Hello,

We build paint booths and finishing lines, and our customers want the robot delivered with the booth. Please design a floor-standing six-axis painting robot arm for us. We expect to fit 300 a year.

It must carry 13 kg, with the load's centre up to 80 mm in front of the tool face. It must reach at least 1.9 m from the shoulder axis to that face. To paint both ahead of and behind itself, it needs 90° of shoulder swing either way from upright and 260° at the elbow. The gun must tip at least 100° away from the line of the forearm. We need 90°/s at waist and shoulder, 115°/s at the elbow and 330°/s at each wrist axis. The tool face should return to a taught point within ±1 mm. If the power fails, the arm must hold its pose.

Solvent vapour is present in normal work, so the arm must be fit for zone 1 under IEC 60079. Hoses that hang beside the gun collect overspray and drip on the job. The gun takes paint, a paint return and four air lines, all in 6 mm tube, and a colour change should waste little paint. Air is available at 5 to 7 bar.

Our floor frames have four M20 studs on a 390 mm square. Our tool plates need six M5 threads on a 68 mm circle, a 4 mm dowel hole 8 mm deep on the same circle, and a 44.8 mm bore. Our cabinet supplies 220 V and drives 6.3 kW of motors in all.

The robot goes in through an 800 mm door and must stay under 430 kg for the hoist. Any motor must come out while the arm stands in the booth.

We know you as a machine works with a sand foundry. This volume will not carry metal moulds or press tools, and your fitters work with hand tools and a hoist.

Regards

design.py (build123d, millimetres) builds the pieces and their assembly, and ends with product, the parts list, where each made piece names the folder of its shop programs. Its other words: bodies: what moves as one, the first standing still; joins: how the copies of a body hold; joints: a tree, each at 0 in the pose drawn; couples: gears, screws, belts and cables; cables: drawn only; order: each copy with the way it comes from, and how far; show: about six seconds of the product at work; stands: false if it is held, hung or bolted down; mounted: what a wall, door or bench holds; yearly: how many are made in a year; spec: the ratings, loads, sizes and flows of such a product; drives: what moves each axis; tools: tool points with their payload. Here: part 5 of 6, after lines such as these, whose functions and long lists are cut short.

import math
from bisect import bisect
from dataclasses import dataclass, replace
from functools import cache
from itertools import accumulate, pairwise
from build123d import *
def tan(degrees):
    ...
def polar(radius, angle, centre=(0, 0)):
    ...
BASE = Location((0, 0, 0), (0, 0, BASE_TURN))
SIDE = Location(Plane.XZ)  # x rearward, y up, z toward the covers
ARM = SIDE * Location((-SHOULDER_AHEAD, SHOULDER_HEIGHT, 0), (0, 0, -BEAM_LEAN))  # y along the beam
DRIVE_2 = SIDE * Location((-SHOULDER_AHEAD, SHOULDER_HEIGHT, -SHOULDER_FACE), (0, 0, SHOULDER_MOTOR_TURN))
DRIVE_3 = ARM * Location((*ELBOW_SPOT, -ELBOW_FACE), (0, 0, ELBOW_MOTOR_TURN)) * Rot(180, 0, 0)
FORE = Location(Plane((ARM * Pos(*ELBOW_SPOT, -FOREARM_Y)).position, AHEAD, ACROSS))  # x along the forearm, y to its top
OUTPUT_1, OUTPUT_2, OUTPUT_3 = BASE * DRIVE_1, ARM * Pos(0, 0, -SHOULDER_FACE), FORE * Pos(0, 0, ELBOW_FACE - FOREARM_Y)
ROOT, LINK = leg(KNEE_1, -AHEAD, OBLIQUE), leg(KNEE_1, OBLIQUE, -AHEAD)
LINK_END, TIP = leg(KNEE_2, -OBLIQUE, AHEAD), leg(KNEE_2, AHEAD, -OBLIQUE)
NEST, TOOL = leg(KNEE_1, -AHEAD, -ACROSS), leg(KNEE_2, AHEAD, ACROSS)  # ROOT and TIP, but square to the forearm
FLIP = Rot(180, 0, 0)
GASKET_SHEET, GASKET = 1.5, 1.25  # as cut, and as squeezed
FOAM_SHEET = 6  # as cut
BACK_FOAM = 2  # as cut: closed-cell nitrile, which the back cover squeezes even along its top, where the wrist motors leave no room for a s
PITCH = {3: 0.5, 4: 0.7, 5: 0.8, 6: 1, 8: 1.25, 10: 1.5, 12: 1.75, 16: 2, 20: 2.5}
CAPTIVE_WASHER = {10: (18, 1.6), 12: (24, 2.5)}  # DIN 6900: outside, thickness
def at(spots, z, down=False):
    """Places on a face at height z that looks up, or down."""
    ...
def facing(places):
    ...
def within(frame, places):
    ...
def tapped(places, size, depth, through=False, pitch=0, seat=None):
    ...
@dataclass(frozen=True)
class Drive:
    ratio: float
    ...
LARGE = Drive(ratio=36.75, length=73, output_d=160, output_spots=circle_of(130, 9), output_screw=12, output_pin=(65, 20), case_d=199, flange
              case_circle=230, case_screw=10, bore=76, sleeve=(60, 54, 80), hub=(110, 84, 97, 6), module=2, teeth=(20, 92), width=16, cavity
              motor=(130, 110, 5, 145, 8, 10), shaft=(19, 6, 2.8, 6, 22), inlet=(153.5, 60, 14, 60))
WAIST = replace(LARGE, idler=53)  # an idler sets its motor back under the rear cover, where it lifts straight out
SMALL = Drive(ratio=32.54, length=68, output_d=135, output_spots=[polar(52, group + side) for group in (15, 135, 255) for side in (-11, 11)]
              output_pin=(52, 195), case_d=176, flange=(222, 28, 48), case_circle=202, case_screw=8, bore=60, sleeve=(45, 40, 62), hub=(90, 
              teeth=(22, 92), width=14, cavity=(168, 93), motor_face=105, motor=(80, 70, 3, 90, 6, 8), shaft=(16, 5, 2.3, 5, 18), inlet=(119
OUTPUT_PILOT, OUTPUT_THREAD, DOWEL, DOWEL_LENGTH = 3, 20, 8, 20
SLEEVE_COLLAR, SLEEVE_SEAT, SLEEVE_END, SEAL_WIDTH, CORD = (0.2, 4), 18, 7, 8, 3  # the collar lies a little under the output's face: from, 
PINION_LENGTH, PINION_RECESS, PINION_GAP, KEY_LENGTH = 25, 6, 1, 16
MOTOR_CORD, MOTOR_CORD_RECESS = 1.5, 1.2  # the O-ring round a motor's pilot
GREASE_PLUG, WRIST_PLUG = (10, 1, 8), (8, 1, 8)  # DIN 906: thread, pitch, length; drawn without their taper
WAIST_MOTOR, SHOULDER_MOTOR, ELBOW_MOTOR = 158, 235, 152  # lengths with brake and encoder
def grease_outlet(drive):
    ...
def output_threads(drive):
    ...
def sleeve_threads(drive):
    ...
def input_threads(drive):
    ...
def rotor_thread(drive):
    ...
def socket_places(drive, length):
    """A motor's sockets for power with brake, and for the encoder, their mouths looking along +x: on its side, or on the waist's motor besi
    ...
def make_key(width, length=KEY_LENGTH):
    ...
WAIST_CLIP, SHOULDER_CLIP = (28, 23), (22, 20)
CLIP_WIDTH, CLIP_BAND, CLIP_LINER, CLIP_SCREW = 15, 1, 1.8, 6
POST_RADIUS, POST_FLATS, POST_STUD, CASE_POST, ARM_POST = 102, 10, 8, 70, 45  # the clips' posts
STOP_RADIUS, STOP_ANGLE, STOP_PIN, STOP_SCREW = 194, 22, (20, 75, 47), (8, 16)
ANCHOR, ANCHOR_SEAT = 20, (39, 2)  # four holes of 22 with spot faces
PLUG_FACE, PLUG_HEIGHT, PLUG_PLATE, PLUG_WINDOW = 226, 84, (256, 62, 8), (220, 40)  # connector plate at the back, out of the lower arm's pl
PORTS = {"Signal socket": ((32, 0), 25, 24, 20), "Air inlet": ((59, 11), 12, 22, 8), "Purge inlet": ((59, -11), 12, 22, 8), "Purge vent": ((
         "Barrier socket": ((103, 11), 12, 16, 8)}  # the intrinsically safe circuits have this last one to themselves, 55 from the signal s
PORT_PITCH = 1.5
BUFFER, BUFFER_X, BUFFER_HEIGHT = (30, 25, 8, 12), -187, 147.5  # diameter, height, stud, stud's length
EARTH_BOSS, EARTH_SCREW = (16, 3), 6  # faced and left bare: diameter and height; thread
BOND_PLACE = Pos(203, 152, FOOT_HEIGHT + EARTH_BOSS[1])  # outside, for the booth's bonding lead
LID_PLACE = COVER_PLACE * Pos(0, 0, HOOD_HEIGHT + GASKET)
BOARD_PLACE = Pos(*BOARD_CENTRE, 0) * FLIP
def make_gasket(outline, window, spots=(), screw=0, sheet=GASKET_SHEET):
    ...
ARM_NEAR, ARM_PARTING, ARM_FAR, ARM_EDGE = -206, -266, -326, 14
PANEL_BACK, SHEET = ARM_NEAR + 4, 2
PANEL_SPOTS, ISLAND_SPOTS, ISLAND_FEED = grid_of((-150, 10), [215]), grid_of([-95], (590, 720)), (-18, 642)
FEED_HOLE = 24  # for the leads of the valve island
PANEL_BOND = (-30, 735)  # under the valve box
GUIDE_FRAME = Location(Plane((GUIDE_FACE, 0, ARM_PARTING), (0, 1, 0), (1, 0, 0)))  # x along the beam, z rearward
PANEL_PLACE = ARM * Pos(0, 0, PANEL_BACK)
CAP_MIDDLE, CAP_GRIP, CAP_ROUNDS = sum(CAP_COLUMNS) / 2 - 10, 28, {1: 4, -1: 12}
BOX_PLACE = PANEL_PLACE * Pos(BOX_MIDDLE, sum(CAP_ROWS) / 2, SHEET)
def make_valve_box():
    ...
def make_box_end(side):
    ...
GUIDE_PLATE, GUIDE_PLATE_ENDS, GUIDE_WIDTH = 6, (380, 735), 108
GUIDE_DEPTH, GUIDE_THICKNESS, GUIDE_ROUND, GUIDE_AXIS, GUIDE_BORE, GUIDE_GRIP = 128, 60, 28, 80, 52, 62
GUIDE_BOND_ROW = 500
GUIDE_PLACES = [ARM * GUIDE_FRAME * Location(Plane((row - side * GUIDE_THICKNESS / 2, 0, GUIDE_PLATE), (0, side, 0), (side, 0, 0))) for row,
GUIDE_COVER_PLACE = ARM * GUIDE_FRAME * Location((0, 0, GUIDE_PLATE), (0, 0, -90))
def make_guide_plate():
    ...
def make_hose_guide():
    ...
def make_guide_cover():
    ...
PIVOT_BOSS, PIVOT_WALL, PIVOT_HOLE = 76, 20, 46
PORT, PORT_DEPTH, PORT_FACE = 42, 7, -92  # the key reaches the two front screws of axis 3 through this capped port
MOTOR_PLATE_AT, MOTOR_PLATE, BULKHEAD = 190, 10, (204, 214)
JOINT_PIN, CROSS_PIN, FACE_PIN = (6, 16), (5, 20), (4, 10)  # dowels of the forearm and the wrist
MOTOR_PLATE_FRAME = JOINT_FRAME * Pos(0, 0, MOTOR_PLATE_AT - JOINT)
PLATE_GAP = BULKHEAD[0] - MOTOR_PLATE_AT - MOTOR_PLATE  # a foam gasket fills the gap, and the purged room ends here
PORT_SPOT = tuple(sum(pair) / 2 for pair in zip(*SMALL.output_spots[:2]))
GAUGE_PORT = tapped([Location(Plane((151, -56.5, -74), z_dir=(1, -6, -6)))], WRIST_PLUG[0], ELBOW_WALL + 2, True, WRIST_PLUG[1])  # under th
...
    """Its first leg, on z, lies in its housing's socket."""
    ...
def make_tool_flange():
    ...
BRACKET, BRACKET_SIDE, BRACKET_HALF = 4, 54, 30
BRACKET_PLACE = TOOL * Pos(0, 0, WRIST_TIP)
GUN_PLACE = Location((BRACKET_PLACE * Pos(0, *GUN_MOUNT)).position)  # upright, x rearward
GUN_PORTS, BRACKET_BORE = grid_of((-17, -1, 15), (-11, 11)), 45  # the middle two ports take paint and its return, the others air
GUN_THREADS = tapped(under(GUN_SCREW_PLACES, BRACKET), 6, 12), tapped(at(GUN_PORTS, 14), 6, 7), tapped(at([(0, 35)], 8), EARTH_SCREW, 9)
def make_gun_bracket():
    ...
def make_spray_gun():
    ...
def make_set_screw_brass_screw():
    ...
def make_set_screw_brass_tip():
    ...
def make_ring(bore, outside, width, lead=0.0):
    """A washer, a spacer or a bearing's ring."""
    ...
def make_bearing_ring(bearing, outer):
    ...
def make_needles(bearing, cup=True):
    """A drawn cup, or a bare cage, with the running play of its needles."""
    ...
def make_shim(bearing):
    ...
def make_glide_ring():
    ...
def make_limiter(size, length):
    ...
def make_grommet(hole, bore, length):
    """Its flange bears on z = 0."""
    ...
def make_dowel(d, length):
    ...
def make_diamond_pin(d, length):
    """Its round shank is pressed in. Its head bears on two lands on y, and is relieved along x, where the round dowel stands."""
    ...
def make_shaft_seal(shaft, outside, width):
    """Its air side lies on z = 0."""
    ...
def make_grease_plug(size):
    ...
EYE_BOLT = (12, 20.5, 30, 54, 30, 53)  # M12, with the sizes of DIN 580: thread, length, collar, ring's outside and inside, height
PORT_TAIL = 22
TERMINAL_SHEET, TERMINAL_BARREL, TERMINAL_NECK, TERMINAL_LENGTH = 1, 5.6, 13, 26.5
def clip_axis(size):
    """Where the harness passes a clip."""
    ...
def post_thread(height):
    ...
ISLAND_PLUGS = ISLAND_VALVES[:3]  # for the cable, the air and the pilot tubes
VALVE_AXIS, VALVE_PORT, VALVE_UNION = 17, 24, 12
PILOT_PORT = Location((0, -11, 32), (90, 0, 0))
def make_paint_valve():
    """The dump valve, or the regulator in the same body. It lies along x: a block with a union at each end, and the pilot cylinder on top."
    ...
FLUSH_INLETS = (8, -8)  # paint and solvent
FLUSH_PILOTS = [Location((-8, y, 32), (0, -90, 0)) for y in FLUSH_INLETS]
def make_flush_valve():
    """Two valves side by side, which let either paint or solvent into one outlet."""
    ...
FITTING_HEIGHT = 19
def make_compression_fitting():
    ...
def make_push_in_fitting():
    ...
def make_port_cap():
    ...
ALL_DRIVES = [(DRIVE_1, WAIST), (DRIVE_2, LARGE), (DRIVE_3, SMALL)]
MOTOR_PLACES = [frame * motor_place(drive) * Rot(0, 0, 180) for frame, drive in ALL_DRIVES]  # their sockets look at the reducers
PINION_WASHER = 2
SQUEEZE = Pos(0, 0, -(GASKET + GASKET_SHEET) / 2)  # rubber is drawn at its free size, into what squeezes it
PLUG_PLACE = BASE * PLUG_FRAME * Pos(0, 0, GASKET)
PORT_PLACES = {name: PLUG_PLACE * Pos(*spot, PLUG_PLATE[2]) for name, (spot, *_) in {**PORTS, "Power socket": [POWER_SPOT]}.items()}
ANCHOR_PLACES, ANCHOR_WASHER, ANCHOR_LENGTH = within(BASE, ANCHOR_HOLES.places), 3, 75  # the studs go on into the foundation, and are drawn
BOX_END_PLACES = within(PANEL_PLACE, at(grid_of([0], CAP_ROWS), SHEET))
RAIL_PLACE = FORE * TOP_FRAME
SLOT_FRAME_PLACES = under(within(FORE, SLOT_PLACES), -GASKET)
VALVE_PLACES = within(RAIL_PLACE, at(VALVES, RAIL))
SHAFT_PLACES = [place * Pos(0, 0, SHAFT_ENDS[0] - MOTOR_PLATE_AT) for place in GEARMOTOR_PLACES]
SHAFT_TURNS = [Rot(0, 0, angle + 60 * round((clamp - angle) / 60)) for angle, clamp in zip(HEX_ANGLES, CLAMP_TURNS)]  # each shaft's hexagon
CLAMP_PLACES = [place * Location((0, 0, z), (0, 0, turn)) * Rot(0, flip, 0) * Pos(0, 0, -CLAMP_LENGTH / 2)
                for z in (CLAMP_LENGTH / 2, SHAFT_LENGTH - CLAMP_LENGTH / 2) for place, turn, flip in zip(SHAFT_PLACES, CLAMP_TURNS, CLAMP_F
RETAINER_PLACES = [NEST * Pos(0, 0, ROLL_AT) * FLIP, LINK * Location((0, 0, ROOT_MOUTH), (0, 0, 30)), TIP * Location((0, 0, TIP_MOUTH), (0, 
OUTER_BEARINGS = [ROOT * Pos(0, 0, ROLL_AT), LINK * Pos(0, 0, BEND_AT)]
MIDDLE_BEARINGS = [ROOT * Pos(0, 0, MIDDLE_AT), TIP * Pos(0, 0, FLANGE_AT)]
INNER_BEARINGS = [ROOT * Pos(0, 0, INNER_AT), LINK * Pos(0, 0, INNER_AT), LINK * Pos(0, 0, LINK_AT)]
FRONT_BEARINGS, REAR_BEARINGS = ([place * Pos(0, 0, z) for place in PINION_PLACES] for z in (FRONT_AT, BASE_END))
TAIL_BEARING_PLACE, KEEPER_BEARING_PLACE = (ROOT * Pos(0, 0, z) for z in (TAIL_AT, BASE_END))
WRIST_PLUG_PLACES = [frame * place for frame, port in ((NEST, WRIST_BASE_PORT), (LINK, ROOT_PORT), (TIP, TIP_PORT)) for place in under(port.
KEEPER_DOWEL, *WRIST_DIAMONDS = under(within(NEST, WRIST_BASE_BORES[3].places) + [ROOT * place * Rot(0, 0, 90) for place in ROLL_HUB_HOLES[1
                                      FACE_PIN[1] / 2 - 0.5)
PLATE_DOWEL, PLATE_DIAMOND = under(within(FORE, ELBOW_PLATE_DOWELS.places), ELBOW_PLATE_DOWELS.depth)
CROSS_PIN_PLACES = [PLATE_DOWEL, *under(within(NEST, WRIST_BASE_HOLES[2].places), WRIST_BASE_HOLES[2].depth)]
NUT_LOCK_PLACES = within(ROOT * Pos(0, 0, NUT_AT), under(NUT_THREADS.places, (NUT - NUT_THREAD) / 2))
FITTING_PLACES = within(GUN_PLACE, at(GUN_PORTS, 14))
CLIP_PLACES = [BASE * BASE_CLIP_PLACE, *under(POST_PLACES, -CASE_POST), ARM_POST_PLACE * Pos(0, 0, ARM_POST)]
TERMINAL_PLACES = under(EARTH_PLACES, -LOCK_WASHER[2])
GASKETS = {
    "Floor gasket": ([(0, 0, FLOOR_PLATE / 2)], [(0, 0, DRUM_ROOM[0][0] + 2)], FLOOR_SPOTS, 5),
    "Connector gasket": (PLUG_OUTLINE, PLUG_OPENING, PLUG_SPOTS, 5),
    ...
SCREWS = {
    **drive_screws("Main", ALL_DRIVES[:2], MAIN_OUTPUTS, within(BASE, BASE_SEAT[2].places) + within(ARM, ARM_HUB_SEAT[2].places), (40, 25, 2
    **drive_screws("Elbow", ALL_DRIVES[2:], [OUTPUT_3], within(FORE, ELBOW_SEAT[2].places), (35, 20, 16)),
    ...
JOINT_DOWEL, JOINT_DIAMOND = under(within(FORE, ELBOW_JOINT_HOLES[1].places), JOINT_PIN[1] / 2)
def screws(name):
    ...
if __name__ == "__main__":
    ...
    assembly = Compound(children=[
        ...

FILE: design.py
        BOX_END_PLACES[0] * make_box_end(1),  # Lower box end-1
        BOX_END_PLACES[1] * make_box_end(-1),  # Upper box end-1
        BOX_PLACE * make_valve_box(),  # Valve box-1
        *[place * make_limiter(6, CAP_GRIP) for place in facing(SCREWS["Box end screw"][3])],  # Box limiter
        ARM * GUIDE_FRAME * make_guide_plate(),  # Guide plate-1
        *[place * make_hose_guide() for place in GUIDE_PLACES],  # Hose guide
        *[place * make_limiter(8, GUIDE_GRIP) for place in facing(SCREWS["Guide screw"][3])],  # Guide limiter
        GUIDE_COVER_PLACE * make_guide_cover(),  # Guide cover-1
        FORE * make_elbow_housing(),  # Elbow housing-1
        BACK_PLACE * Pos(0, 0, -(GASKET + BACK_FOAM) / 2) * make_gasket(*GASKETS["Back gasket"]),  # Back gasket-1
        BACK_PLACE * make_back_cover(),  # Back cover-1
        EAR_PLACE * SQUEEZE * make_gasket(*GASKETS["Round gasket"]),  # Round gasket-1
        EAR_PLACE * make_round_cover(),  # Round cover-1
        CAP_PLACE * SQUEEZE * make_gasket(*GASKETS["Cap gasket"]),  # Cap gasket-1
        CAP_PLACE * make_elbow_cap(),  # Elbow cap-1
        FORE * Pos(*PORT_SPOT, PORT_FACE) * make_port_cap(),  # Port cap-1
        FORE * GAUGE_PORT.places[0] * make_grease_plug(WRIST_PLUG),  # Gauge plug-1
        FORE * MOTOR_PLATE_FRAME * Pos(0, 0, MOTOR_PLATE + (PLATE_GAP - FOAM_SHEET) / 2) * make_gasket(*GASKETS["Plate gasket"]),  # Plate gasket-1
        FORE * MOTOR_PLATE_FRAME * make_motor_plate(),  # Motor plate-1
        FORE * MOTOR_PLATE_FRAME * Pos(*LOOM_SPOT, 0) * FLIP * make_grommet(LOOM_HOLE, 8, MOTOR_PLATE),  # Loom grommet-1
        GEARMOTOR_PLACES[0] * make_gearbox_case(),  # Roll gearbox-1
        GEARMOTOR_PLACES[0] * SHAFT_TURNS[0] * make_gearbox_output(),  # Roll gearbox output-1
        GEARMOTOR_PLACES[0] * make_wrist_motor_case(),  # Roll motor-1
        GEARMOTOR_PLACES[0] * make_wrist_motor_rotor(),  # Roll rotor-1
        GEARMOTOR_PLACES[1] * make_gearbox_case(),  # Bend gearbox-1
        GEARMOTOR_PLACES[1] * SHAFT_TURNS[1] * make_gearbox_output(),  # Bend gearbox output-1
        GEARMOTOR_PLACES[1] * make_wrist_motor_case(),  # Bend motor-1
        GEARMOTOR_PLACES[1] * make_wrist_motor_rotor(),  # Bend rotor-1
        GEARMOTOR_PLACES[2] * make_gearbox_case(),  # Flange gearbox-1
        GEARMOTOR_PLACES[2] * SHAFT_TURNS[2] * make_gearbox_output(),  # Flange gearbox output-1
        GEARMOTOR_PLACES[2] * make_wrist_motor_case(),  # Flange motor-1
        GEARMOTOR_PLACES[2] * make_wrist_motor_rotor(),  # Flange rotor-1
        *[place * turn * make_drive_shaft() for place, turn in zip(SHAFT_PLACES, SHAFT_TURNS)],  # Drive shaft
        *[place * make_shaft_clamp() for place in CLAMP_PLACES],  # Shaft clamp
        FORE * make_forearm(),  # Forearm-1
        FORE * SPOUT_FRAME * FLIP * make_ring(CONDUIT, SPOUT_MOUTH[0] + 2, SPOUT_MOUTH[1], 0.3),  # Conduit sleeve-1
        JOINT_DOWEL * make_dowel(*JOINT_PIN),  # Forearm dowel-1
        JOINT_DIAMOND * make_diamond_pin(*JOINT_PIN),  # Forearm diamond pin-1
        SLOT_FRAME_PLACES[0] * SQUEEZE * make_slot_seal(0),  # Rear slot seal-1
        SLOT_FRAME_PLACES[1] * SQUEEZE * make_slot_seal(1),  # Front slot seal-1
        *[place * make_slot_frame() for place in SLOT_FRAME_PLACES],  # Slot frame
        RAIL_PLACE * make_valve_rail(),  # Valve rail-1
        VALVE_PLACES[0] * make_flush_valve(),  # Flush valve-1
        VALVE_PLACES[2] * make_paint_valve(),  # Paint valve-1
        VALVE_PLACES[1] * make_paint_valve(),  # Paint regulator-1
        NEST * make_wrist_base(),  # Wrist base-1
        NEST * Pos(0, 0, BASE_END) * make_keeper_plate(),  # Keeper plate-1
        PINION_PLACES[0] * make_wrist_pinion(0),  # Roll pinion-1
        PINION_PLACES[1] * make_wrist_pinion(1),  # Bend pinion-1
        PINION_PLACES[2] * make_wrist_pinion(2),  # Flange pinion-1
        *[place * make_needles(FRONT_BEARING) for place in FRONT_BEARINGS],  # Front bearing outer
        *[place * make_needles(REAR_BEARING) for place in REAR_BEARINGS],  # Rear bearing outer
        ROOT * Pos(0, 0, RING_AT[1]) * make_ring_gear(BEND_GEAR),  # Bend gear-1
        ROOT * Pos(0, 0, RING_AT[2]) * make_ring_gear(FLANGE_GEAR),  # Flange gear-1
        ROOT * Pos(0, 0, CAGE_AT + 0.1) * make_needles(CAGE, cup=False),  # Needle cage-1
        ROOT * Pos(0, 0, ROLL_HUB_END) * make_ring(CAGE[0] + 0.2, GEAR_HUB, THRUST_WASHER),  # Thrust washer-1
        ROOT * make_roll_hub(),  # Roll hub-1
        ROOT * Pos(0, 0, NUT_AT) * make_roll_nut(),  # Roll nut-1
        *[place * make_seal_ring() for place in (ROOT * Pos(0, 0, ROLL_AT - TRACK), LINK * Pos(0, 0, ROOT_MOUTH))],  # Seal ring
        LINK * Pos(0, 0, BEND_AT - SHIM) * make_shim(OUTER_BEARING),  # Large shim-1
        TIP * Pos(0, 0, FLANGE_AT - SHIM) * make_shim(MIDDLE_BEARING),  # Middle shim-1
        *[LINK * Pos(0, 0, z) * make_shim(INNER_BEARING) for z in (INNER_AT + BEARING_WIDTH, LINK_AT - SHIM)],  # Small shim
        ROOT * make_bevel_gear(OUTER_BEVEL, MIDDLE_TUBE, 0),  # Middle tube-1
        ROOT * make_bevel_gear(INNER_BEVEL, INNER_TUBE, 0),  # Inner tube-1
        LINK * make_link_hub(),  # Link hub-1
        LINK * TIP_KEY_PLACE * make_key(*TIP_KEY),  # Tip key-1
        LINK * make_bevel_gear(INNER_BEVEL, LINK_TUBE, 1, LINK_TUBE_HOLES),  # Link tube-1
        LINK_RING_PLACE * make_bevel_gear(INNER_BEVEL, LINK_RING, 0, LINK_RING_THREADS),  # Link bevel-1
        TOOL * make_bevel_gear(INNER_BEVEL, FLANGE_HUB, 1, *FLANGE_HUB_HOLES),  # Flange hub-1
        *[place * make_bearing_ring(OUTER_BEARING, True) for place in OUTER_BEARINGS],  # Large bearing outer
        *[place * make_bearing_ring(OUTER_BEARING, False) for place in OUTER_BEARINGS],  # Large bearing inner
        *[place * make_bearing_ring(MIDDLE_BEARING, True) for place in MIDDLE_BEARINGS],  # Middle bearing outer
        *[place * make_bearing_ring(MIDDLE_BEARING, False) for place in MIDDLE_BEARINGS],  # Middle bearing inner
        *[place * make_bearing_ring(INNER_BEARING, True) for place in INNER_BEARINGS],  # Small bearing outer
        *[place * make_bearing_ring(INNER_BEARING, False) for place in INNER_BEARINGS],  # Small bearing inner
        TAIL_BEARING_PLACE * make_bearing_ring(TAIL_BEARING, True),  # Tail bearing outer-1
        TAIL_BEARING_PLACE * make_bearing_ring(TAIL_BEARING, False),  # Tail bearing inner-1
        KEEPER_BEARING_PLACE * make_bearing_ring(KEEPER_BEARING, True),  # Keeper bearing outer-1
        KEEPER_BEARING_PLACE * make_bearing_ring(KEEPER_BEARING, False),  # Keeper bearing inner-1
        RETAINER_PLACES[0] * make_roll_retainer(),  # Roll retainer-1
        RETAINER_PLACES[1] * make_retainer(OUTER_BEARING),  # Large retainer-1
        RETAINER_PLACES[2] * make_retainer(MIDDLE_BEARING),  # Small retainer-1
        *[place * Pos(0, 0, RETAINER - 0.5) * FLIP * make_shaft_seal(OUTER_BEARING[0] + SHOULDER_STEP, OUTER_BEARING[1] - 4, THIN_SEAL) for place in RETAINER_PLACES[:2]],  # Wrist seal
        RETAINER_PLACES[2] * Pos(0, 0, RETAINER - 0.5) * FLIP * make_shaft_seal(MIDDLE_BEARING[0] + SHOULDER_STEP, MIDDLE_BEARING[1] - 4, THIN_SEAL),  # Flange seal-1
        LINK * make_root_housing(),  # Root housing-1
        TIP * make_tip_housing(),  # Tip housing-1
        *[frame * make_hose_liner() for frame in (ROOT, LINK_END)],  # Hose liner
        *[frame * Pos(0, 0, LINER_SEAL_AT + 0.1) * make_glide_ring() for frame in (ROOT, LINK, LINK_END, TIP)],  # Liner seal
        *[place * make_grease_plug(WRIST_PLUG) for place in WRIST_PLUG_PLACES],  # Wrist plug
        KEEPER_DOWEL * make_dowel(*FACE_PIN),  # Face dowel-1
        *[place * make_diamond_pin(*FACE_PIN) for place in WRIST_DIAMONDS],  # Wrist diamond pin
        PLATE_DIAMOND * make_diamond_pin(*CROSS_PIN),  # Plate diamond pin-1
        *[place * make_dowel(*CROSS_PIN) for place in CROSS_PIN_PLACES],  # Cross dowel
        TOOL * make_tool_flange(),  # Tool flange-1
        BRACKET_PLACE * make_gun_bracket(),  # Gun bracket-1
        GUN_PLACE * make_spray_gun(),  # Spray gun-1
        *[place * make_push_in_fitting() for place in FITTING_PLACES[:2] + FITTING_PLACES[4:]],  # Gun fitting
        *[place * make_compression_fitting() for place in FITTING_PLACES[2:4]],  # Paint fitting
        BRACKET_PLACE * Pos(0, 0, BRACKET) * make_grommet(BRACKET_BORE, 21, BRACKET),  # Hose grommet-1
        *screws("Main output screw"),  # Main output screw
        *screws("Main sleeve screw"),  # Main sleeve screw
        *screws("Main case screw"),  # Main case screw
        *screws("Main wheel screw"),  # Main wheel screw
        *screws("Main pinion screw"),  # Main pinion screw
        *screws("Main motor screw"),  # Main motor screw
        *screws("Elbow output screw"),  # Elbow output screw
        *screws("Elbow sleeve screw"),  # Elbow sleeve screw
        *screws("Elbow case screw"),  # Elbow case screw
        *screws("Elbow wheel screw"),  # Elbow wheel screw
        *screws("Elbow pinion screw"),  # Elbow pinion screw
        *screws("Elbow motor screw"),  # Elbow motor screw
        *screws("Gear case screw"),  # Gear case screw
        *screws("Stop screw"),  # Stop screw
        *screws("Floor plate screw"),  # Floor plate screw
        *screws("Connector plate screw"),  # Connector plate screw
        *screws("Socket screw"),  # Socket screw
        *screws("Earth screw"),  # Earth screw
        *screws("Bond screw"),  # Bond screw
        *screws("Clip screw"),  # Clip screw
        *screws("Hood screw"),  # Hood screw
        *screws("Lid screw"),  # Lid screw
        *screws("Inner lid screw"),  # Inner lid screw
        *screws("Board screw"),  # Board screw
        *screws("Side cover screw"),  # Side cover screw
        *screws("Rear cover screw"),  # Rear cover screw
        *screws("Blanking screw"),  # Blanking screw
        *screws("Cheek screw"),  # Cheek screw
        *screws("Trunnion screw"),  # Trunnion screw
        *screws("Motor cover screw"),  # Motor cover screw
        *screws("Panel screw"),  # Panel screw
        *screws("Skirt screw"),  # Skirt screw
        *screws("Island screw"),  # Island screw
        *screws("Box end screw"),  # Box end screw
        *screws("Box screw"),  # Box screw
        *screws("Guide screw"),  # Guide screw
        *screws("Guide cover screw"),  # Guide cover screw
        *screws("Back cover screw"),  # Back cover screw
        *screws("Round cover screw"),  # Round cover screw
        *screws("Elbow cap screw"),  # Elbow cap screw
        *screws("Motor plate screw"),  # Motor plate screw
        *screws("Gearbox screw"),  # Gearbox screw
        *screws("Forearm screw"),  # Forearm screw
        *screws("Rail screw"),  # Rail screw
        *screws("Pad screw"),  # Pad screw
        *screws("Slot screw"),  # Slot screw
        *screws("Valve screw"),  # Valve screw
        *screws("Clamp screw"),  # Clamp screw
        *screws("Wrist screw"),  # Wrist screw
        *screws("Keeper screw"),  # Keeper screw
        *screws("Roll retainer screw"),  # Roll retainer screw
        *screws("Retainer screw"),  # Retainer screw
        *screws("Root screw"),  # Root screw
        *[place * make_set_screw_brass_screw() for place in NUT_LOCK_PLACES],  # Nut screw
        *[place * make_set_screw_brass_tip() for place in NUT_LOCK_PLACES],  # Nut screw tip
        *screws("Link screw"),  # Link screw
        *screws("Tip screw"),  # Tip screw
        *screws("Liner screw"),  # Liner screw
        *screws("Flange screw"),  # Flange screw
        *screws("Bracket screw"),  # Bracket screw
        *screws("Gun screw"),  # Gun screw
    ])


# ---------------------------------------------------------------- harness, conduit and paint tubes
def on(body, frame, *points):
    return [(body, (frame * Pos(*point)).position) for point in points]


def headings(points):
    spots = [spot for _, spot in points]
    legs = [(b - a).normalized() / (b - a).length for a, b in pairwise(spots)]
    return [(a + b).normalized() for a, b in zip(legs[:1] + legs, legs + legs[-1:])]


def strand(trunk, slot):
    """The points of one cable in a bundle, which keeps its place (u, v) across the trunk."""
    side, points = Vector(1, 0.01, 0), []
    for (body, spot), way in zip(trunk, headings(trunk)):
        side = (side - way * side.dot(way)).normalized()
        points.append((body, spot + side * slot[0] + way.cross(side) * slot[1]))
    return points


def plugged(body, place, reach=14):
    """The last two points of a cable that ends in a socket whose mouth looks along z."""
    return on(body, place, (0, 0, reach), (0, 0, 0))


def cable(d, finish, points):
    return {"d": d, "finish": finish, "through": [[body, [round(v, 1) for v in spot], [round(v, 3) for v in way]] for (body, spot), way in zip(points, headings(points))]}


WORLD = Location()
IN_CLIPS = [on(body, place, clip_axis(size))[0] for body, place, size in zip(("base", "shoulder", "shoulder", "lower arm"), CLIP_PLACES, (WAIST_CLIP, WAIST_CLIP, SHOULDER_CLIP, SHOULDER_CLIP))]
# The harness: through the base and the three sleeves. It lies loose between its clips, and twists over 450 at the waist, 400 at the shoulder and 1200 at the elbow
TRUNK = [IN_CLIPS[0], *on("base", BASE, (70, 0, 58), (20, 0, 56)), *on("base", WORLD, (0, 0, 88), (0, 0, 120)),
         *on("shoulder", WORLD, (0, 0, 205), (0, 0, 244), (-26, -9, 298)), IN_CLIPS[1], *on("shoulder", WORLD, (-150, -48, 322), (-206, -42, 349)),
         IN_CLIPS[2], *on("shoulder", DRIVE_2, (-5, -28, 185)),
         *on("shoulder", DRIVE_2, (0, 0, 130), (0, 0, 95)), *on("lower arm", ARM, (0, 0, -165), (0, 0, -200), (9, 22, -242)), IN_CLIPS[3],
         *on("lower arm", ARM, (-4, 130, -264), (-70, 320, -270), (-80, 500, -272), (-125, 700, -278), (-180, 810, -285), (-202, 900, -290), (-195, 960, -282)),
         *on("lower arm", DRIVE_3, (0, 0, 112), (0, 0, 80)), *on("forearm", OUTPUT_3, (0, 0, 5), (0, 0, -24))]
PAST_WAIST, AT_SHOULDER, AT_ISLAND, AT_HEAD = 8, 10, 22, 25  # where cables leave the trunk or join it
# Each lead's place across the trunk, before and behind the shoulder's first clip; the numbers are the motors' power cables, then their encoders'
LANES = {0: [(4, 8), None], 1: [(-6, 6), None], 2: [(-2.5, -9.5), (6.5, 4)], 3: [(10, -4), (3.5, -7.5)], 4: [(10.5, 2.5), (-5, 6.5)], 5: [(5, -9.5), (-3, -8)],
         8: [None, (-8.5, 1.5)], 9: [None, (-3, -1)], 10: [None, (-7.5, -4.5)], 11: [None, (2.5, -1.5)],
         "signal": [(2, -2), None], "island": [(-5.5, -2), (0, 3)], "air": [(-11, -1), (1, 8.5)], "purge": [(-8.5, -6.5), (8, -3)], "loom": [None, (0, 6)]}
SOCKETS = [within(place, socket_places(drive, length)) for place, (_, drive), length in zip(MOTOR_PLACES, ALL_DRIVES, (WAIST_MOTOR, SHOULDER_MOTOR, ELBOW_MOTOR))]
SOCKETS += [within(place, at(GEARMOTOR_SOCKETS, GEARMOTOR_END, down=True)) for place in GEARMOTOR_PLACES]
BOARD_PLUGS = [(x, 20) for x in range(-35, 36, 14)]  # one for each encoder
BOARD_TRUNK_PLUG, PLUG_HEIGHT_ON_BOARD = (-28, -4), 2.5
HOOD_WAY = on("shoulder", SIDE, (-236, 330, 190), (-238, 400, 180), (-232, 452, 135))
HOOD_LOOP = on("shoulder", SIDE, (-262, 424, 108), (-262, 372, 98), (-240, 346, 74))  # the slack that lets the hood come off with its cables plugged in
POWER_CABLES = (10, 11, 8, 6.5, 6.5, 6.5)


def in_trunk(lead):
    first, second = (strand(TRUNK, slot or (0, 0)) for slot in LANES[lead])
    return first[:AT_SHOULDER] + second[AT_SHOULDER:]


def from_base(port, k=0, spread=0):
    return plugged("base", PORT_PLACES[port] * Pos(*polar(spread, 60 * k), -PORT_TAIL) * FLIP, 22)[::-1]


def from_board(spot, slot):
    return plugged("shoulder", LID_PLACE * BOARD_PLACE * Pos(*spot, PLUG_HEIGHT_ON_BOARD), 18)[::-1] + strand(HOOD_WAY, slot)


def to_wrist_motor(socket):
    x, y, z = (FORE.inverse() * socket).position
    return on("forearm", FORE, (-22 - z / 4, 0.8 * y, min(z + 24, 28))) + plugged("forearm", socket, 10)


def motor_cables():
    """Power with brake from the base, and the encoder's cable from the board, for each motor."""
    power = [in_trunk(0)[:PAST_WAIST + 1] + on("shoulder", WORLD, (-135, -70, 305), (-90, -112, 296), (20, -108, 312), (96, -64, 360)) + plugged("shoulder", SOCKETS[0][0], 18),
             in_trunk(1)[:PAST_WAIST + 1] + on("shoulder", SIDE, (-190, 365, 112), (-190, 425, 134)) + plugged("shoulder", SOCKETS[1][0], 22),
             in_trunk(2)[:AT_HEAD] + on("lower arm", DRIVE_3, (-20, 34, 172), (-14, 22, 205)) + plugged("lower arm", SOCKETS[2][0], 18),
             *(in_trunk(3 + k) + to_wrist_motor(SOCKETS[3 + k][0]) for k in range(3))]
    signal = [on("shoulder", SIDE, (-205, 420, 98), (-150, 335, 100), (-40, 320, 112), (50, 330, 84), (96, 362, -16)) + plugged("shoulder", SOCKETS[0][1], 18),
              plugged("shoulder", SOCKETS[1][1], 26),
              HOOD_LOOP + in_trunk(8)[AT_SHOULDER:AT_HEAD] + on("lower arm", DRIVE_3, (-24, 10, 172), (-16, 14, 205)) + plugged("lower arm", SOCKETS[2][1], 18),
              *(strand(HOOD_LOOP, polar(7, 120 * k)) + in_trunk(9 + k)[AT_SHOULDER:] + to_wrist_motor(SOCKETS[3 + k][1]) for k in range(3))]
    return [*(cable(POWER_CABLES[k], "orange rubber", from_base("Power socket", k, 12) + way) for k, way in enumerate(power)),
            *(cable(5.5, "green rubber", from_board(BOARD_PLUGS[k], (7 * k - 17.5, 0)) + way) for k, way in enumerate(signal))]


def island_lead(port, shift):
    """Between the trunk and the valve island, through the hole in the lower arm."""
    x, y = ISLAND_FEED
    return on("lower arm", ARM, (x + shift[0], y + shift[1], ARM_NEAR - 22), (x + shift[0], y + shift[1], PANEL_BACK + 2)) + plugged("lower arm", PANEL_PLACE * Pos(0, 0, SHEET) * Location(ISLAND_PLUGS[port], (0, 90, 0)), 14)


CONDUIT_WAY = [*on("base", WORLD, (275, -240, 0), (248, -254, 138)), *on("shoulder", WORLD, (214, -254, 240), (160, -210, 386), (130, -90, 498)), *on("lower arm", WORLD, (124, 130, 632), (98, 250, 748)),
               *on("lower arm", ARM * GUIDE_FRAME, *((y, 0, GUIDE_PLATE + GUIDE_AXIS) for y in (398, 455, 680, 730))), *on("lower arm", WORLD, (152, 228, 1276), (78, 100, 1360)),
               *on("forearm", WORLD, (-16, -40, 1384), (-122, -113, 1404), (-244, -106, 1434)), *on("forearm", FORE * SPOUT_FRAME, (0, 0, 14), (0, 0, -22))]
HOSE_START = on("forearm", FORE * SPOUT_FRAME, (0, 0, -22), (0, 0, -70))
HOSE_ARCH = on("forearm", FORE, (560, 108, 0), (625, 115, 0), (730, 109, 0))
HOSE_WAY = [*on("forearm", FORE, (854, 9, 0)), *on("forearm", NEST, (0, 0, 126), (0, 0, 80)), *on("wrist root", ROOT, (0, 0, 26)), *on("wrist root", LINK, (0, 0, 26)),
            *on("wrist tip", LINK_END, (0, 0, 26)), *on("wrist tip", TIP, (0, 0, 26)), *on("tool", TIP, (0, 0, 56), (0, 0, 80))]


def union(valve, side, y=0):
    """The two points of a tube in a valve's rear (-1) or front (1) union, in their order toward the gun."""
    return on("forearm", VALVE_PLACES[valve], (side * (VALVE_UNION + 1), y, VALVE_AXIS), (side * (VALVE_PORT + 5), y, VALVE_AXIS))[::side]


def through_slot(k, lead):
    """Two points of a lead, before and behind its hole in the rear (0) or the front (1) slot's sheet."""
    x, y, _ = SLOT_LEADS[k][lead]
    return on("forearm", FORE * SLOT_PLACES[k], *((x + run * tan(SLOT_SLANT), y, GASKET / 2 + (1 - 2 * k) * run) for run in (-9, 9)))


def paint_tubes():
    """Paint or solvent passes flush valve, regulator and gun, and leaves by the dump valve and the return. The four air tubes arch over the valves."""
    tubes, (_, lane), (_, return_lane) = [], *VALVES[::2]
    for k, fitting in enumerate(FITTING_PLACES):
        points, rise = strand(HOSE_START + HOSE_ARCH + HOSE_WAY, polar(7, TUBE_ANGLES[k])), 12 + 5 * (2 - k // 2)
        start, arch, wrist = points[:len(HOSE_START)] + through_slot(0, k), points[len(HOSE_START):-len(HOSE_WAY)], points[-len(HOSE_WAY):]
        to_gun = through_slot(1, k) + wrist + on("tool", fitting, (13 + 4 * (2 - k // 2), 0, FITTING_HEIGHT + rise + 10), (0, 0, FITTING_HEIGHT + 5), (0, 0, FITTING_HEIGHT - 6))
        if k == PAINT_PORT:
            feeds = [way + union(0, -1, y) for way, y in zip((start, HOSE_START + through_slot(0, MIDDLE_LEAD)), FLUSH_INLETS)]
            tubes += [cable(PAINT_TUBE, "white plastic", way) for way in (*feeds, union(0, 1) + union(1, -1), union(1, 1) + on("forearm", FORE, (748, 82, -lane)) + to_gun)]
        elif k == RETURN_PORT:
            ways = start + on("forearm", FORE, (560, 82, -return_lane)) + union(2, -1), union(2, 1) + to_gun
            tubes += [cable(PAINT_TUBE, "white plastic", way) for way in ways]
        else:
            tubes.append(cable(PAINT_TUBE, "#1565d8 plastic", start + arch + to_gun))
    return tubes


def pilot_tubes():
    """From the loom's end to the flush valve's two pilots, and along the far side to the regulator and the dump valve."""
    ways = [plugged("forearm", VALVE_PLACES[0] * port, 10) for port in FLUSH_PILOTS]
    ways += [on("forearm", place, (-60, -32, 32), (-14, -28, 32)) + plugged("forearm", place * PILOT_PORT, 6) for place in VALVE_PLACES[1:]]
    return [cable(3, "black plastic", LOOM_END + way) for way in ways]


def terminal(body, k):
    """The last two points of a lead that ends in a ring terminal."""
    return on(body, TERMINAL_PLACES[k], *((x, 0, TERMINAL_BARREL / 2) for x in (TERMINAL_LENGTH + 12, TERMINAL_NECK + 5)))

def earth_leads():
    ways = [from_base("Power socket") + terminal("base", 0),
            on("base", BASE * BOND_PLACE, (80, 0, -BOND_PLACE.position.Z), (70, 0, -14)) + terminal("base", 1),
            terminal("lower arm", 2)[::-1] + on("lower arm", ARM * GUIDE_FRAME, (GUIDE_BOND_ROW + 110, -32, 24)) + terminal("lower arm", 7),
            terminal("forearm", 3)[::-1] + through_slot(1, MIDDLE_LEAD) + HOSE_WAY + on("tool", GUN_PLACE, (44, 18, 42), (50, 33, 22)) + terminal("tool", 4),
            terminal("lower arm", 5)[::-1] + on("lower arm", PANEL_PLACE * Pos(*PANEL_BOND), (17, -58, 13)) + terminal("lower arm", 6)]
    return [cable(EARTH_LEAD, "#b5c918 plastic", way) for way in ways]


PAINT_PORT, RETURN_PORT, MIDDLE_LEAD, LOOM_LEAD = 2, 3, 6, 7
LOOM_END = on("forearm", FORE, (524, 84, 2), (536, 91, 6))
SAFE_SHEATH = "#8fc4ea rubber"  # light blue, over an earthed screen: the intrinsically safe cables, with a pair of cores for each circuit
PURGE_END = on("forearm", FORE, (-6, 30, 58), (14, 46, 30))
# Supply, from the cabinet, which holds the fuses, the six drives, the brake relays, the purge controller and the two-channel stop circuit that cuts the drives:
#   220 V, 6.38 kVA, by the power socket: three phases and earth to each motor, 2.5, 4 and 1.5 mm2 for axes 1 to 3 (7.5, 13 and 5 A), 0.75 mm2 for the wrist (2.6 A); up to three times that for 3 s
#   24 V 5 A for the brakes, a pair in each motor's cable, switched by that axis's relay; a second pair takes its thermal protector to the drive
#   the socket's six contacts of 40 A feed waist and shoulder; of its 36 of 10 A, 6 feed the elbow in pairs, 9 the wrist, 12 the brakes, and 7 the thermal protectors with their common
#   earth, 4 mm2, from the socket's frame to each motor's cable and to a screw of its own in the base; the three links beyond it have the earth of the motors that they carry
#   bonding, 4 mm2: from the booth to the base, from the lower arm to valve box and guide cover, and from the forearm through the wrist to the gun
#   5 V 1.2 A and six RS-485 pairs, by the signal socket and the signal trunk to the battery board, and from its six plugs to the encoders; its cell gives them 3.3 V, 33 mA at most, when the power is off
#   intrinsically safe, by the barrier socket and a screened cable of their own, each on a pair of pins behind its own barrier in the cabinet: the island's three pilot valves (0.35 W each, of the
#     0.65 W that a barrier of 28 V and 300 ohm gives) and its pressure valve (4 to 20 mA), and the NAMUR contacts (8.2 V) of the vent's flow sensor and of the pressure switch
#   air of 5 to 7 bar, by the air inlet, for the valve island, whose loom of four pilot tubes works the paint, solvent and dump valves and the regulator
#   purge air, by the purge inlet and a tube to the elbow housing; it flows back through the three sleeves and leaves by the vent, which holds 5 mbar
# The conduit brings paint for the gun, its return, solvent, and air to atomise, to shape, and to open and shut the needle; the tubes are drawn from its end on
# Plugs and ties are not drawn, nor the twist of the leads between their clips
CABLES = [
    *motor_cables(),
    cable(10, "green rubber", from_base("Signal socket") + in_trunk("signal")[:PAST_WAIST + 1] + on("shoulder", SIDE, (-195, 318, 105), (-235, 280, 155)) + from_board(BOARD_TRUNK_PLUG, (0, 0))[1::-1]),
    cable(5, SAFE_SHEATH, from_base("Barrier socket", 2, 2) + in_trunk("island")[:AT_ISLAND] + island_lead(0, (-4, -4))),
    cable(6, "#1565d8 plastic", from_base("Air inlet") + in_trunk("air")[:AT_ISLAND] + island_lead(1, (4, -4))),
    cable(6, "white plastic", from_base("Purge inlet") + in_trunk("purge") + PURGE_END),
    cable(LOOM, "black rubber", island_lead(2, (0, 5))[::-1] + in_trunk("loom")[AT_ISLAND:] + on("forearm", FORE, (-4, 2, 40), (28, 6, 2), (90, 6, 0), (200, 6, 0), (400, 22, 0)) + through_slot(0, LOOM_LEAD) + LOOM_END),
    *pilot_tubes(),
    *(cable(3.5, SAFE_SHEATH, from_base(port) + on("base", PLUG_PLACE, *loop) + from_base("Barrier socket", k, 2)[::-1])
      for port, loop, k in (("Purge vent", [(78, -14, -62), (92, 0, -76), (105, 13, -62)], 4), ("Pressure switch", [(103, -17, -60), (104, 0, -76), (105, 17, -60)], 0))),
    *earth_leads(),
    cable(CONDUIT, "black rubber", CONDUIT_WAY),
    *paint_tubes(),
]


# ---------------------------------------------------------------- the product
ORANGE, BLACK, WHITE = "#e9601f paint", "#1b1b1d paint", "#f1f1ee paint"
IRON, ALLOY, GEAR_STEEL, STEEL, STAINLESS, BAR = "cast iron", "aluminium A356", "case-hardening steel 16MnCr5", "steel DC01", "stainless steel 304", "aluminium 6061-T6"  # the A356 castings are in temper T6
MADE = {
    "Base": (IRON, BLACK), "Floor plate": ("mild steel S235", BLACK), "Connector plate": (BAR, BLACK), "Gear case": (IRON, BLACK),
    "Shoulder housing": ("ductile iron", ORANGE), "Cable hood": (ALLOY, ORANGE), "Battery lid": (ALLOY, ORANGE), "Side cover": (ALLOY, ORANGE), "Rear cover": (ALLOY, ORANGE),
    "Far cheek": (ALLOY, ORANGE), "Battery board": ("FR4", "green plastic"), "Lower arm": (ALLOY, BLACK), "Trunnion": ("steel C45", "blackened steel"), "Motor cover": (ALLOY, BLACK),
    "Panel": (STEEL, BLACK), "Valve box": (STEEL, WHITE), "Lower box end": ("acetal (POM)", "white plastic"), "Upper box end": ("acetal (POM)", "white plastic"),
    "Guide plate": (STAINLESS, "stainless steel"), "Hose guide": ("acetal (POM)", "black plastic"), "Guide cover": (STEEL, BLACK),
    "Elbow housing": (ALLOY, ORANGE), "Back cover": ("aluminium 5052-H32", ORANGE), "Round cover": ("aluminium 5052-H32", ORANGE), "Elbow cap": (ALLOY, ORANGE), "Motor plate": (BAR, "aluminium"),
    "Drive shaft": ("steel C45", "zinc steel"), "Forearm": (ALLOY, ORANGE), "Valve rail": (STAINLESS, "stainless steel"), "Wrist base": (BAR, "aluminium"), "Keeper plate": (BAR, "aluminium"),
    "Roll hub": (GEAR_STEEL, "blackened steel"), "Roll retainer": ("steel C45", "blackened steel"), "Large retainer": (BAR, BLACK), "Small retainer": (BAR, BLACK),
    "Root housing": (ALLOY, BLACK), "Tip housing": (ALLOY, BLACK), "Hose liner": ("acetal (POM)", "white plastic"), "Tool flange": ("steel C45", "blackened steel"), "Gun bracket": ("aluminium 5052-H32", BLACK),
    **dict.fromkeys(["Main sleeve", "Elbow sleeve", "Roll nut", "Seal ring"], ("steel C45", "steel")), "Shaft clamp": ("steel C45", "zinc steel"),
    **dict.fromkeys(GASKETS, ("rubber NBR", "black rubber")), **dict.fromkeys(("Plate gasket", "Back gasket"), ("foam", "black rubber")),
    **dict.fromkeys(["Main wheel", "Main pinion", "Elbow wheel", "Elbow pinion", "Roll pinion", "Bend pinion", "Flange pinion", "Bend gear", "Flange gear",
                     "Middle tube", "Inner tube", "Link hub", "Link tube", "Link bevel", "Flange hub"], (GEAR_STEEL, "steel")),
    "Waist case": (IRON, BLACK), "Idler": (GEAR_STEEL, "steel"), "Idler pin": ("steel C45", "steel"),
    "Slot frame": ("aluminium 5052-H32", BLACK), **dict.fromkeys(["Rear slot seal", "Front slot seal"], ("rubber FKM", "black rubber")),
}


def xyz(vector):
    return [round(value, 6) + 0.0 for value in vector]


def spot_of(frame, *point):
    return xyz((frame * Pos(*point)).position)


def way_of(frame, sign=1):
    return xyz(frame.z_axis.direction * sign)


def threads(*groups):
    return [{"male": False, "d": holes.d, "pitch": holes.pitch, "from": spot_of(place, 0, 0, 0), "to": spot_of(place, 0, 0, -holes.depth)} for holes in groups for place in holes.places]


def shank(d, pitch, length):
    return [{"male": True, "d": d, "pitch": pitch, "from": [0, 0, 0], "to": [0, 0, -length]}]


def bought(name, material, finish, grams, tapped_at=None):
    return {"bought": name, "material": material, "finish": finish, "grams": grams, **({"threads": tapped_at} if tapped_at else {})}


def bearing(name, sold_as, grams):
    return {f"{name} bearing {ring}": bought(sold_as, "bearing steel", "ground steel", round(grams * share)) for ring, share in (("outer", 0.65), ("inner", 0.35))}


def seal(shaft, outside, width, grams, kind="type A"):
    return bought(f"rotary shaft seal {shaft} x {outside} x {width}, {kind}, fkm", "rubber", "black rubber", grams)


def drive_pieces(size, drive, rating, grams, seal_grams):
    name, (_, key, _, screw, washer) = f"hollow cycloidal reducer {drive.ratio}:1, {rating} N m, with main bearings and output seal", drive.shaft
    _, thread, length, _ = SCREWS[f"{size} output screw"]
    return {
        f"{size} reducer case": bought(name, "steel", "blackened steel", grams[0], threads(grease_outlet(drive))),
        f"{size} reducer output": bought(name, "steel", "steel", grams[1], threads(output_threads(drive), sleeve_threads(drive))),
        f"{size} reducer input": bought(name, "steel", "steel", grams[2], threads(input_threads(drive))),
        f"{size} O-ring": {"bought": f"ORING {drive.case_d - 5}x{CORD}"},
        f"{size} sleeve ring": {"bought": f"ORING {drive.bore - 5}x{CORD}"},
        f"{size} motor ring": {"bought": f"ORING {drive.motor[1]}x{MOTOR_CORD}"},
        f"{size} output screw": bought(f"socket cap screw M{thread}x{length} 12.9 with captive hardened washer, DIN6900", "steel", "blackened steel", round(thread**2 * length / 95),
                                       shank(thread, PITCH[thread], length - CAPTIVE_WASHER[thread][1])),
        f"{size} seal": seal(drive.sleeve[0], drive.sleeve[2], SEAL_WIDTH, seal_grams),
        f"{size} edge guard": bought(f"edge grommet for a {drive.sleeve[1]} mm hole, nbr", "rubber", "black rubber", 4),
        f"{size} key": bought(f"parallel key DIN6885 A {key} x {key} x {KEY_LENGTH}, steel C45", "steel C45", "steel", 4),
        f"{size} washer": bought(f"washer DIN440 R M{screw}, {washer} x {PINION_WASHER}", "steel", "zinc steel", 5),
    }


def motor_pieces(axis, drive, watts, grams):
    name = f"AC servo motor 220 V {watts} W, 3000 rpm, {watts / 314:.2f} N m, with shaft seal, 24 V brake, thermal protector and multi-turn absolute encoder"
    return {f"{axis} motor": bought(name, "aluminium", "black paint", grams[0]), f"{axis} rotor": bought(name, "steel", "steel", grams[1], threads(rotor_thread(drive)))}


def gearmotor_pieces(axis, ratio):
    name = f"AC servo motor 220 V 400 W, 3000 rpm, 1.27 N m, with 24 V brake, thermal protector, absolute encoder and planetary gearbox {ratio}:1 of 5 arcmin"
    return {f"{axis} gearbox": bought(name, "steel", "aluminium", 650, threads(GEARBOX_THREADS)), f"{axis} gearbox output": bought(name, "steel", "steel", 250),
            f"{axis} motor": bought(name, "aluminium", "black paint", 1150), f"{axis} rotor": bought(name, "steel", "steel", 450)}


PIECES = {
    **{name: {"folder": name.lower().replace(" ", "_"), "material": material, "finish": finish} for name, (material, finish) in MADE.items()},
    **{name: {"bought": f"{standard} M{size}x{length}"} for name, (standard, size, length, _) in SCREWS.items()},
    "Liner screw": bought("countersunk thread-forming screw for plastics 4 x 30, hexagon socket", "steel", "zinc steel", 3, shank(4, -1.5, SCREWS["Liner screw"][2])),
    **{name: bought(f"set screw with brass tip M{SET_SCREW_BRASS_D} x {SET_SCREW_BRASS_L}, socket {SET_SCREW_BRASS_KEY}", *entry) for name, *entry in (
        ("Nut screw", "steel, 45H", "black steel", 0.15, [{"male": True, "d": SET_SCREW_BRASS_D, "pitch": SET_SCREW_BRASS_PITCH, "from": [0, 0, SET_SCREW_BRASS_OUT], "to": [0, 0, SET_SCREW_BRASS_L]}]),
        ("Nut screw tip", "brass", "brass", 0.02))},
    "Tip screw": bought(f"set screw with cone point ISO4027 M{TIP_SCREW[0]}x{TIP_SCREW[1]}, 45H", "steel", "zinc steel", 2.6, shank(TIP_SCREW[0], PITCH[TIP_SCREW[0]], TIP_SCREW[1] - 2.25)),
    "Tip key": bought(f"parallel key DIN6885 A {TIP_KEY[0]} x {TIP_KEY[0]} x {TIP_KEY[1]}, steel C45", "steel C45", "steel", 3.6),
    **drive_pieces("Main", LARGE, 1176, (8700, 8000, 950), 38), **drive_pieces("Elbow", SMALL, 490, (6800, 5400, 550), 24),
    **motor_pieces("Waist", WAIST, 1500, (6000, 2400)), **motor_pieces("Shoulder", LARGE, 2600, (8800, 4400)), **motor_pieces("Elbow", SMALL, 1000, (2700, 1000)),
    **gearmotor_pieces("Roll", GEARBOX_RATIOS[0]), **gearmotor_pieces("Bend", GEARBOX_RATIOS[1]), **gearmotor_pieces("Flange", GEARBOX_RATIOS[2]),
    **bearing("Cheek", "ball bearing 6012-2RS C3, 60 x 95 x 18", 415), **bearing("Tail", "open ball bearing 6809, 45 x 58 x 7", 38), **bearing("Keeper", "ball bearing 6808-2RS, 40 x 52 x 7", 33),
    **bearing("Idler", "open double-row angular contact ball bearing 3203, 17 x 40 x 17.5", 96),
    **bearing("Large", "thin section bearing 80 x 96 x 8, four-point, open", 110), **bearing("Middle", "thin section bearing 60 x 76 x 8, four-point, open", 85),
    **bearing("Small", "thin section bearing 50 x 66 x 8, four-point, open", 72),
    "Front bearing outer": bought("drawn cup needle bearing HK1012, 10 x 14 x 12", "bearing steel", "steel", 5),
    "Rear bearing outer": bought("drawn cup needle bearing HK1214-RS with seal, 12 x 18 x 14", "bearing steel", "steel", 10),
    "Needle cage": bought("needle bearing, roller and cage assembly K52x57x12", "bearing steel", "steel", 24),
    "Thrust washer": bought(f"thrust washer {CAGE[0]} x {GEAR_HUB} x {THRUST_WASHER}, PTFE on steel", "steel", "steel", 9),
    **{f"{name} shim": bought(f"shim ring {outside - SHOULDER_STEP} x {outside} x {SHIM}, from a set in steps of 0.025", "steel", "steel", round(outside / 32, 1))
       for name, (_, outside) in (("Large", OUTER_BEARING), ("Middle", MIDDLE_BEARING), ("Small", INNER_BEARING))},
    "Liner seal": bought(f"rotary glide ring for a bore of {SEAL_BORE}, groove {LINER_GROOVE[0]} x {LINER_GROOVE[1]}, ptfe on fkm", "rubber", "black rubber", 1.2),
    **dict.fromkeys(["Wrist plug", "Gauge plug"], bought("taper screw plug DIN906 M8x1, steel, hexagon socket 4", "mild steel S235", "zinc steel", 3, shank(*WRIST_PLUG))),
    "Face dowel": {"bought": f"ISO2338 {FACE_PIN[0]}x{FACE_PIN[1]}"},
    "Cross dowel": bought(f"dowel pin with pulling thread ISO8735 {CROSS_PIN[0]} m6 x {CROSS_PIN[1]}", "bearing steel", "ground steel", 3),
    "Wrist seal": seal(85, 92, THIN_SEAL, 7, "without spring"), "Flange seal": seal(65, 72, THIN_SEAL, 5, "without spring"),
    "Dowel": {"bought": f"ISO2338 {DOWEL}x{DOWEL_LENGTH}"}, "Forearm dowel": {"bought": f"ISO2338 {JOINT_PIN[0]}x{JOINT_PIN[1]}"},
    **{name: bought(f"diamond locating pin {d} x {length}, straight, hardened and ground", "bearing steel", "ground steel", grams)
       for name, (d, length), grams in (("Diamond pin", (DOWEL, DOWEL_LENGTH), 6), ("Forearm diamond pin", JOINT_PIN, 2.7), ("Plate diamond pin", CROSS_PIN, 2.4), ("Wrist diamond pin", FACE_PIN, 0.8))},
    "Stop pin": bought(f"unhardened dowel pin with pulling thread ISO8733 {STOP_PIN[0]} h8 x {STOP_PIN[1]}", "steel", "ground steel", 180),
    "Anchor stud": {"bought": f"ROD M{ANCHOR}x{ANCHOR_LENGTH}"}, "Anchor washer": {"bought": f"ISO7089 M{ANCHOR}"}, "Anchor nut": {"bought": f"ISO4032 M{ANCHOR}"},
    "Grease plug": bought("taper screw plug DIN906 M10x1, steel, hexagon socket 5", "mild steel S235", "zinc steel", 4, shank(*GREASE_PLUG)),
    "Eye bolt": bought("high-tensile eye bolt M12, grade 8, 1000 kg", "steel", "zinc steel", 180, shank(EYE_BOLT[0], PITCH[EYE_BOLT[0]], EYE_BOLT[1])),
    "Buffer": bought(f"stop buffer {BUFFER[0]} x {BUFFER[1]} with stud M{BUFFER[2]}, 92 Shore A", "polyurethane", "black rubber", 32, shank(BUFFER[2], PITCH[BUFFER[2]], BUFFER[3])),
    **{name: bought(sold_as, "brass", "nickel", grams, shank(PORTS[name][1], PORT_PITCH, PLUG_PLATE[2])) for name, sold_as, grams in (
        ("Signal socket", "keyed circular socket M25 with seal, 19 pins, 50 V 2 A, for the encoders", 100),
        ("Barrier socket", "keyed circular socket M12 with seal, 12 pins, 30 V, light blue, for intrinsically safe circuits", 25),
        ("Air inlet", "bulkhead union M12 with seal, 6 mm tube, 10 bar", 30), ("Purge inlet", "bulkhead union M12 with seal and check valve, 6 mm tube, 10 bar", 30),
        ("Purge vent", "relief valve M12 with seal, 5 mbar, with flow sensor, NAMUR 8.2 V", 60), ("Pressure switch", "differential pressure switch M12 with seal, 0.5 mbar, NAMUR 8.2 V", 70))},
    "Power socket": bought("keyed heavy-duty socket, size 16 B with seal, 6 pins 690 V 40 A, 36 pins 250 V 10 A and earth, for motors, brakes and thermal protectors", "aluminium", "dark grey paint", 290),
    "Earth terminal": bought("crimp ring terminal M6, yellow, 4-6 mm2", "copper, tinned", "tin", 2), "Bond nut": {"bought": f"ISO4032 M{EARTH_SCREW}"},
    **{name: bought(f"cushioned loop clamp with long tab, {bore} mm closed, steel band {CLIP_WIDTH} x {CLIP_BAND}, M{CLIP_SCREW}", "steel", "zinc steel", grams)
       for name, (bore, _), grams in (("Harness clip", WAIST_CLIP, 20), ("Arm clip", SHOULDER_CLIP, 17))},
    **{name: bought(f"hexagon spacer M{CLIP_SCREW} x {height}, male and female, steel", "steel", "zinc steel", round(0.65 * height), shank(CLIP_SCREW, PITCH[CLIP_SCREW], POST_STUD) + threads(post_thread(height)))
       for name, height in (("Case post", CASE_POST), ("Arm post", ARM_POST))},
    "Harness grommet": bought(f"split strain-relief grommet for a {PIVOT_HOLE} mm hole, clamping insert for eight leads with air passages, nbr", "rubber", "black rubber", 14),
    "Trunnion circlip": {**bought("shaft circlip DIN 471 60 x 2, groove 57 x 2.15", "spring steel", "blackened steel", 14), "flexible": True},
    "Earth washer": bought("toothed lock washer DIN6798 A M6, 6.4 x 11 x 0.7", "spring steel", "zinc steel", 0.4),
    "Valve island": bought("valve island with three 3/2 pilot valves of 24 V 0.35 W and a proportional pressure valve 4-20 mA, intrinsically safe, 7 bar", "aluminium", "aluminium", 750),
    "Flush valve": bought("air-piloted colour change valve, two inlets and one outlet, stainless, for 6 mm tube", STAINLESS, "stainless steel", 240),
    "Paint valve": bought("air-piloted paint shut-off valve, stainless, for 6 mm tube", STAINLESS, "stainless steel", 170),
    "Paint regulator": bought("air-piloted paint pressure regulator, stainless, for 6 mm tube", STAINLESS, "stainless steel", 170),
    "Port cap": bought(f"sealing cap {PORT} x {PORT_DEPTH}, nbr", "rubber", "#e9601f rubber", 12),
    "Feed grommet": bought(f"rubber grommet for a {FEED_HOLE} mm hole, sealing insert for three leads, nbr", "rubber", "black rubber", 3),
    "Loom grommet": bought(f"rubber grommet for a {LOOM_HOLE} mm hole, {LOOM_HOLE} x 8, nbr", "rubber", "black rubber", 2),
    "Conduit sleeve": bought(f"sealing and clamping sleeve for corrugated conduit {CONDUIT}, nbr", "rubber", "black rubber", 5),
    "Box limiter": bought(f"compression limiter M6 x {CAP_GRIP}, steel sleeve", "steel", "zinc steel", 4),
    "Guide limiter": bought(f"compression limiter M8 x {GUIDE_GRIP}, steel sleeve", "steel", "zinc steel", 11),
    "Spray gun": bought("automatic air spray gun with manifold, 7 bar", "aluminium", "#24262a paint", 520, threads(*GUN_THREADS)),
    "Gun fitting": bought("push-in pneumatic fitting M6, 6 mm tube, straight, 10 bar", "brass", "nickel", 11, shank(6, 1, 5)),
    "Paint fitting": bought("compression fitting M6, 6 mm PTFE tube, straight, stainless with ptfe seal, 25 bar", STAINLESS, "stainless steel", 14, shank(6, 1, 5)),
    "Hose grommet": bought(f"strain-relief grommet for a {BRACKET_BORE} mm hole, clamping insert for seven leads, fkm", "rubber", "#1565d8 rubber", 14),
}
BRIGHT_SCREWS = ("Hood", "Lid", "Side cover", "Rear cover", "Skirt", "Box", "Box end", "Back cover", "Round cover", "Elbow cap", "Clamp", "Pad")
FINISHES = {**dict.fromkeys([*(f"{name} screw" for name in BRIGHT_SCREWS), "Anchor stud", "Anchor washer", "Anchor nut"], "zinc steel"),
            **dict.fromkeys(["Blanking screw", "Forearm screw", "Wrist screw"], ORANGE)}  # these heads are painted with their castings
PIECES.update({name: {**PIECES[name], "finish": finish} for name, finish in FINISHES.items()})
PIECES["Roll hub"]["threads"] = [{"male": True, "d": NUT_THREAD, "pitch": NUT_PITCH, "from": [0, 0, NUT_AT], "to": [0, 0, NUT_AT + NUT_WIDTH]}]
PIECES["Roll nut"]["threads"] = threads(tapped([FLIP], NUT_THREAD, NUT_WIDTH, True, NUT_PITCH))


def one(*names):
    return [f"{name}-1" for name in names]


def some(name, *numbers):
    return [f"{name}-{number}" for number in numbers]


def every(name, count=None):
    return some(name, *range(1, (count or len(SCREWS[name][3])) + 1))


def share(name, k, of):
    """The screws of one name that belong to the k-th of several like units."""
    copies = every(name)
    return copies[k * len(copies) // of:(k + 1) * len(copies) // of]


@dataclass(frozen=True)
class MainAxis:
    """The copies of one main drive."""

    k: int
    axis: str
    size: str
    drive: Drive
    frame: Location
    case: str

    def part(self, *names):
        return [f"{self.size} {name}-{self.k % 2 + 1}" for name in names]

    def screws(self, name):
        return share(f"{self.size} {name} screw", self.k % 2, 1 if self.drive is SMALL else 2)

    @property
    def plugs(self):
        return some("Grease plug", 2 * self.k + 1, 2 * self.k + 2)

    @property
    def fixed(self):
        return self.part("reducer case", "O-ring", "seal", "motor ring") + self.screws("case") + self.screws("motor") + self.plugs + one(f"{self.axis} motor")

    @property
    def output(self):
        return self.part("reducer output", "sleeve", "sleeve ring", "edge guard") + self.screws("sleeve") + self.screws("output") + some("Diamond pin", self.k + 4)

    @property
    def bodies(self):
        return {f"{self.axis.lower()} wheel": self.part("reducer input", "wheel") + self.screws("wheel"),
                f"{self.axis.lower()} rotor": one(f"{self.axis} rotor") + self.part("pinion", "key", "washer") + self.screws("pinion")}
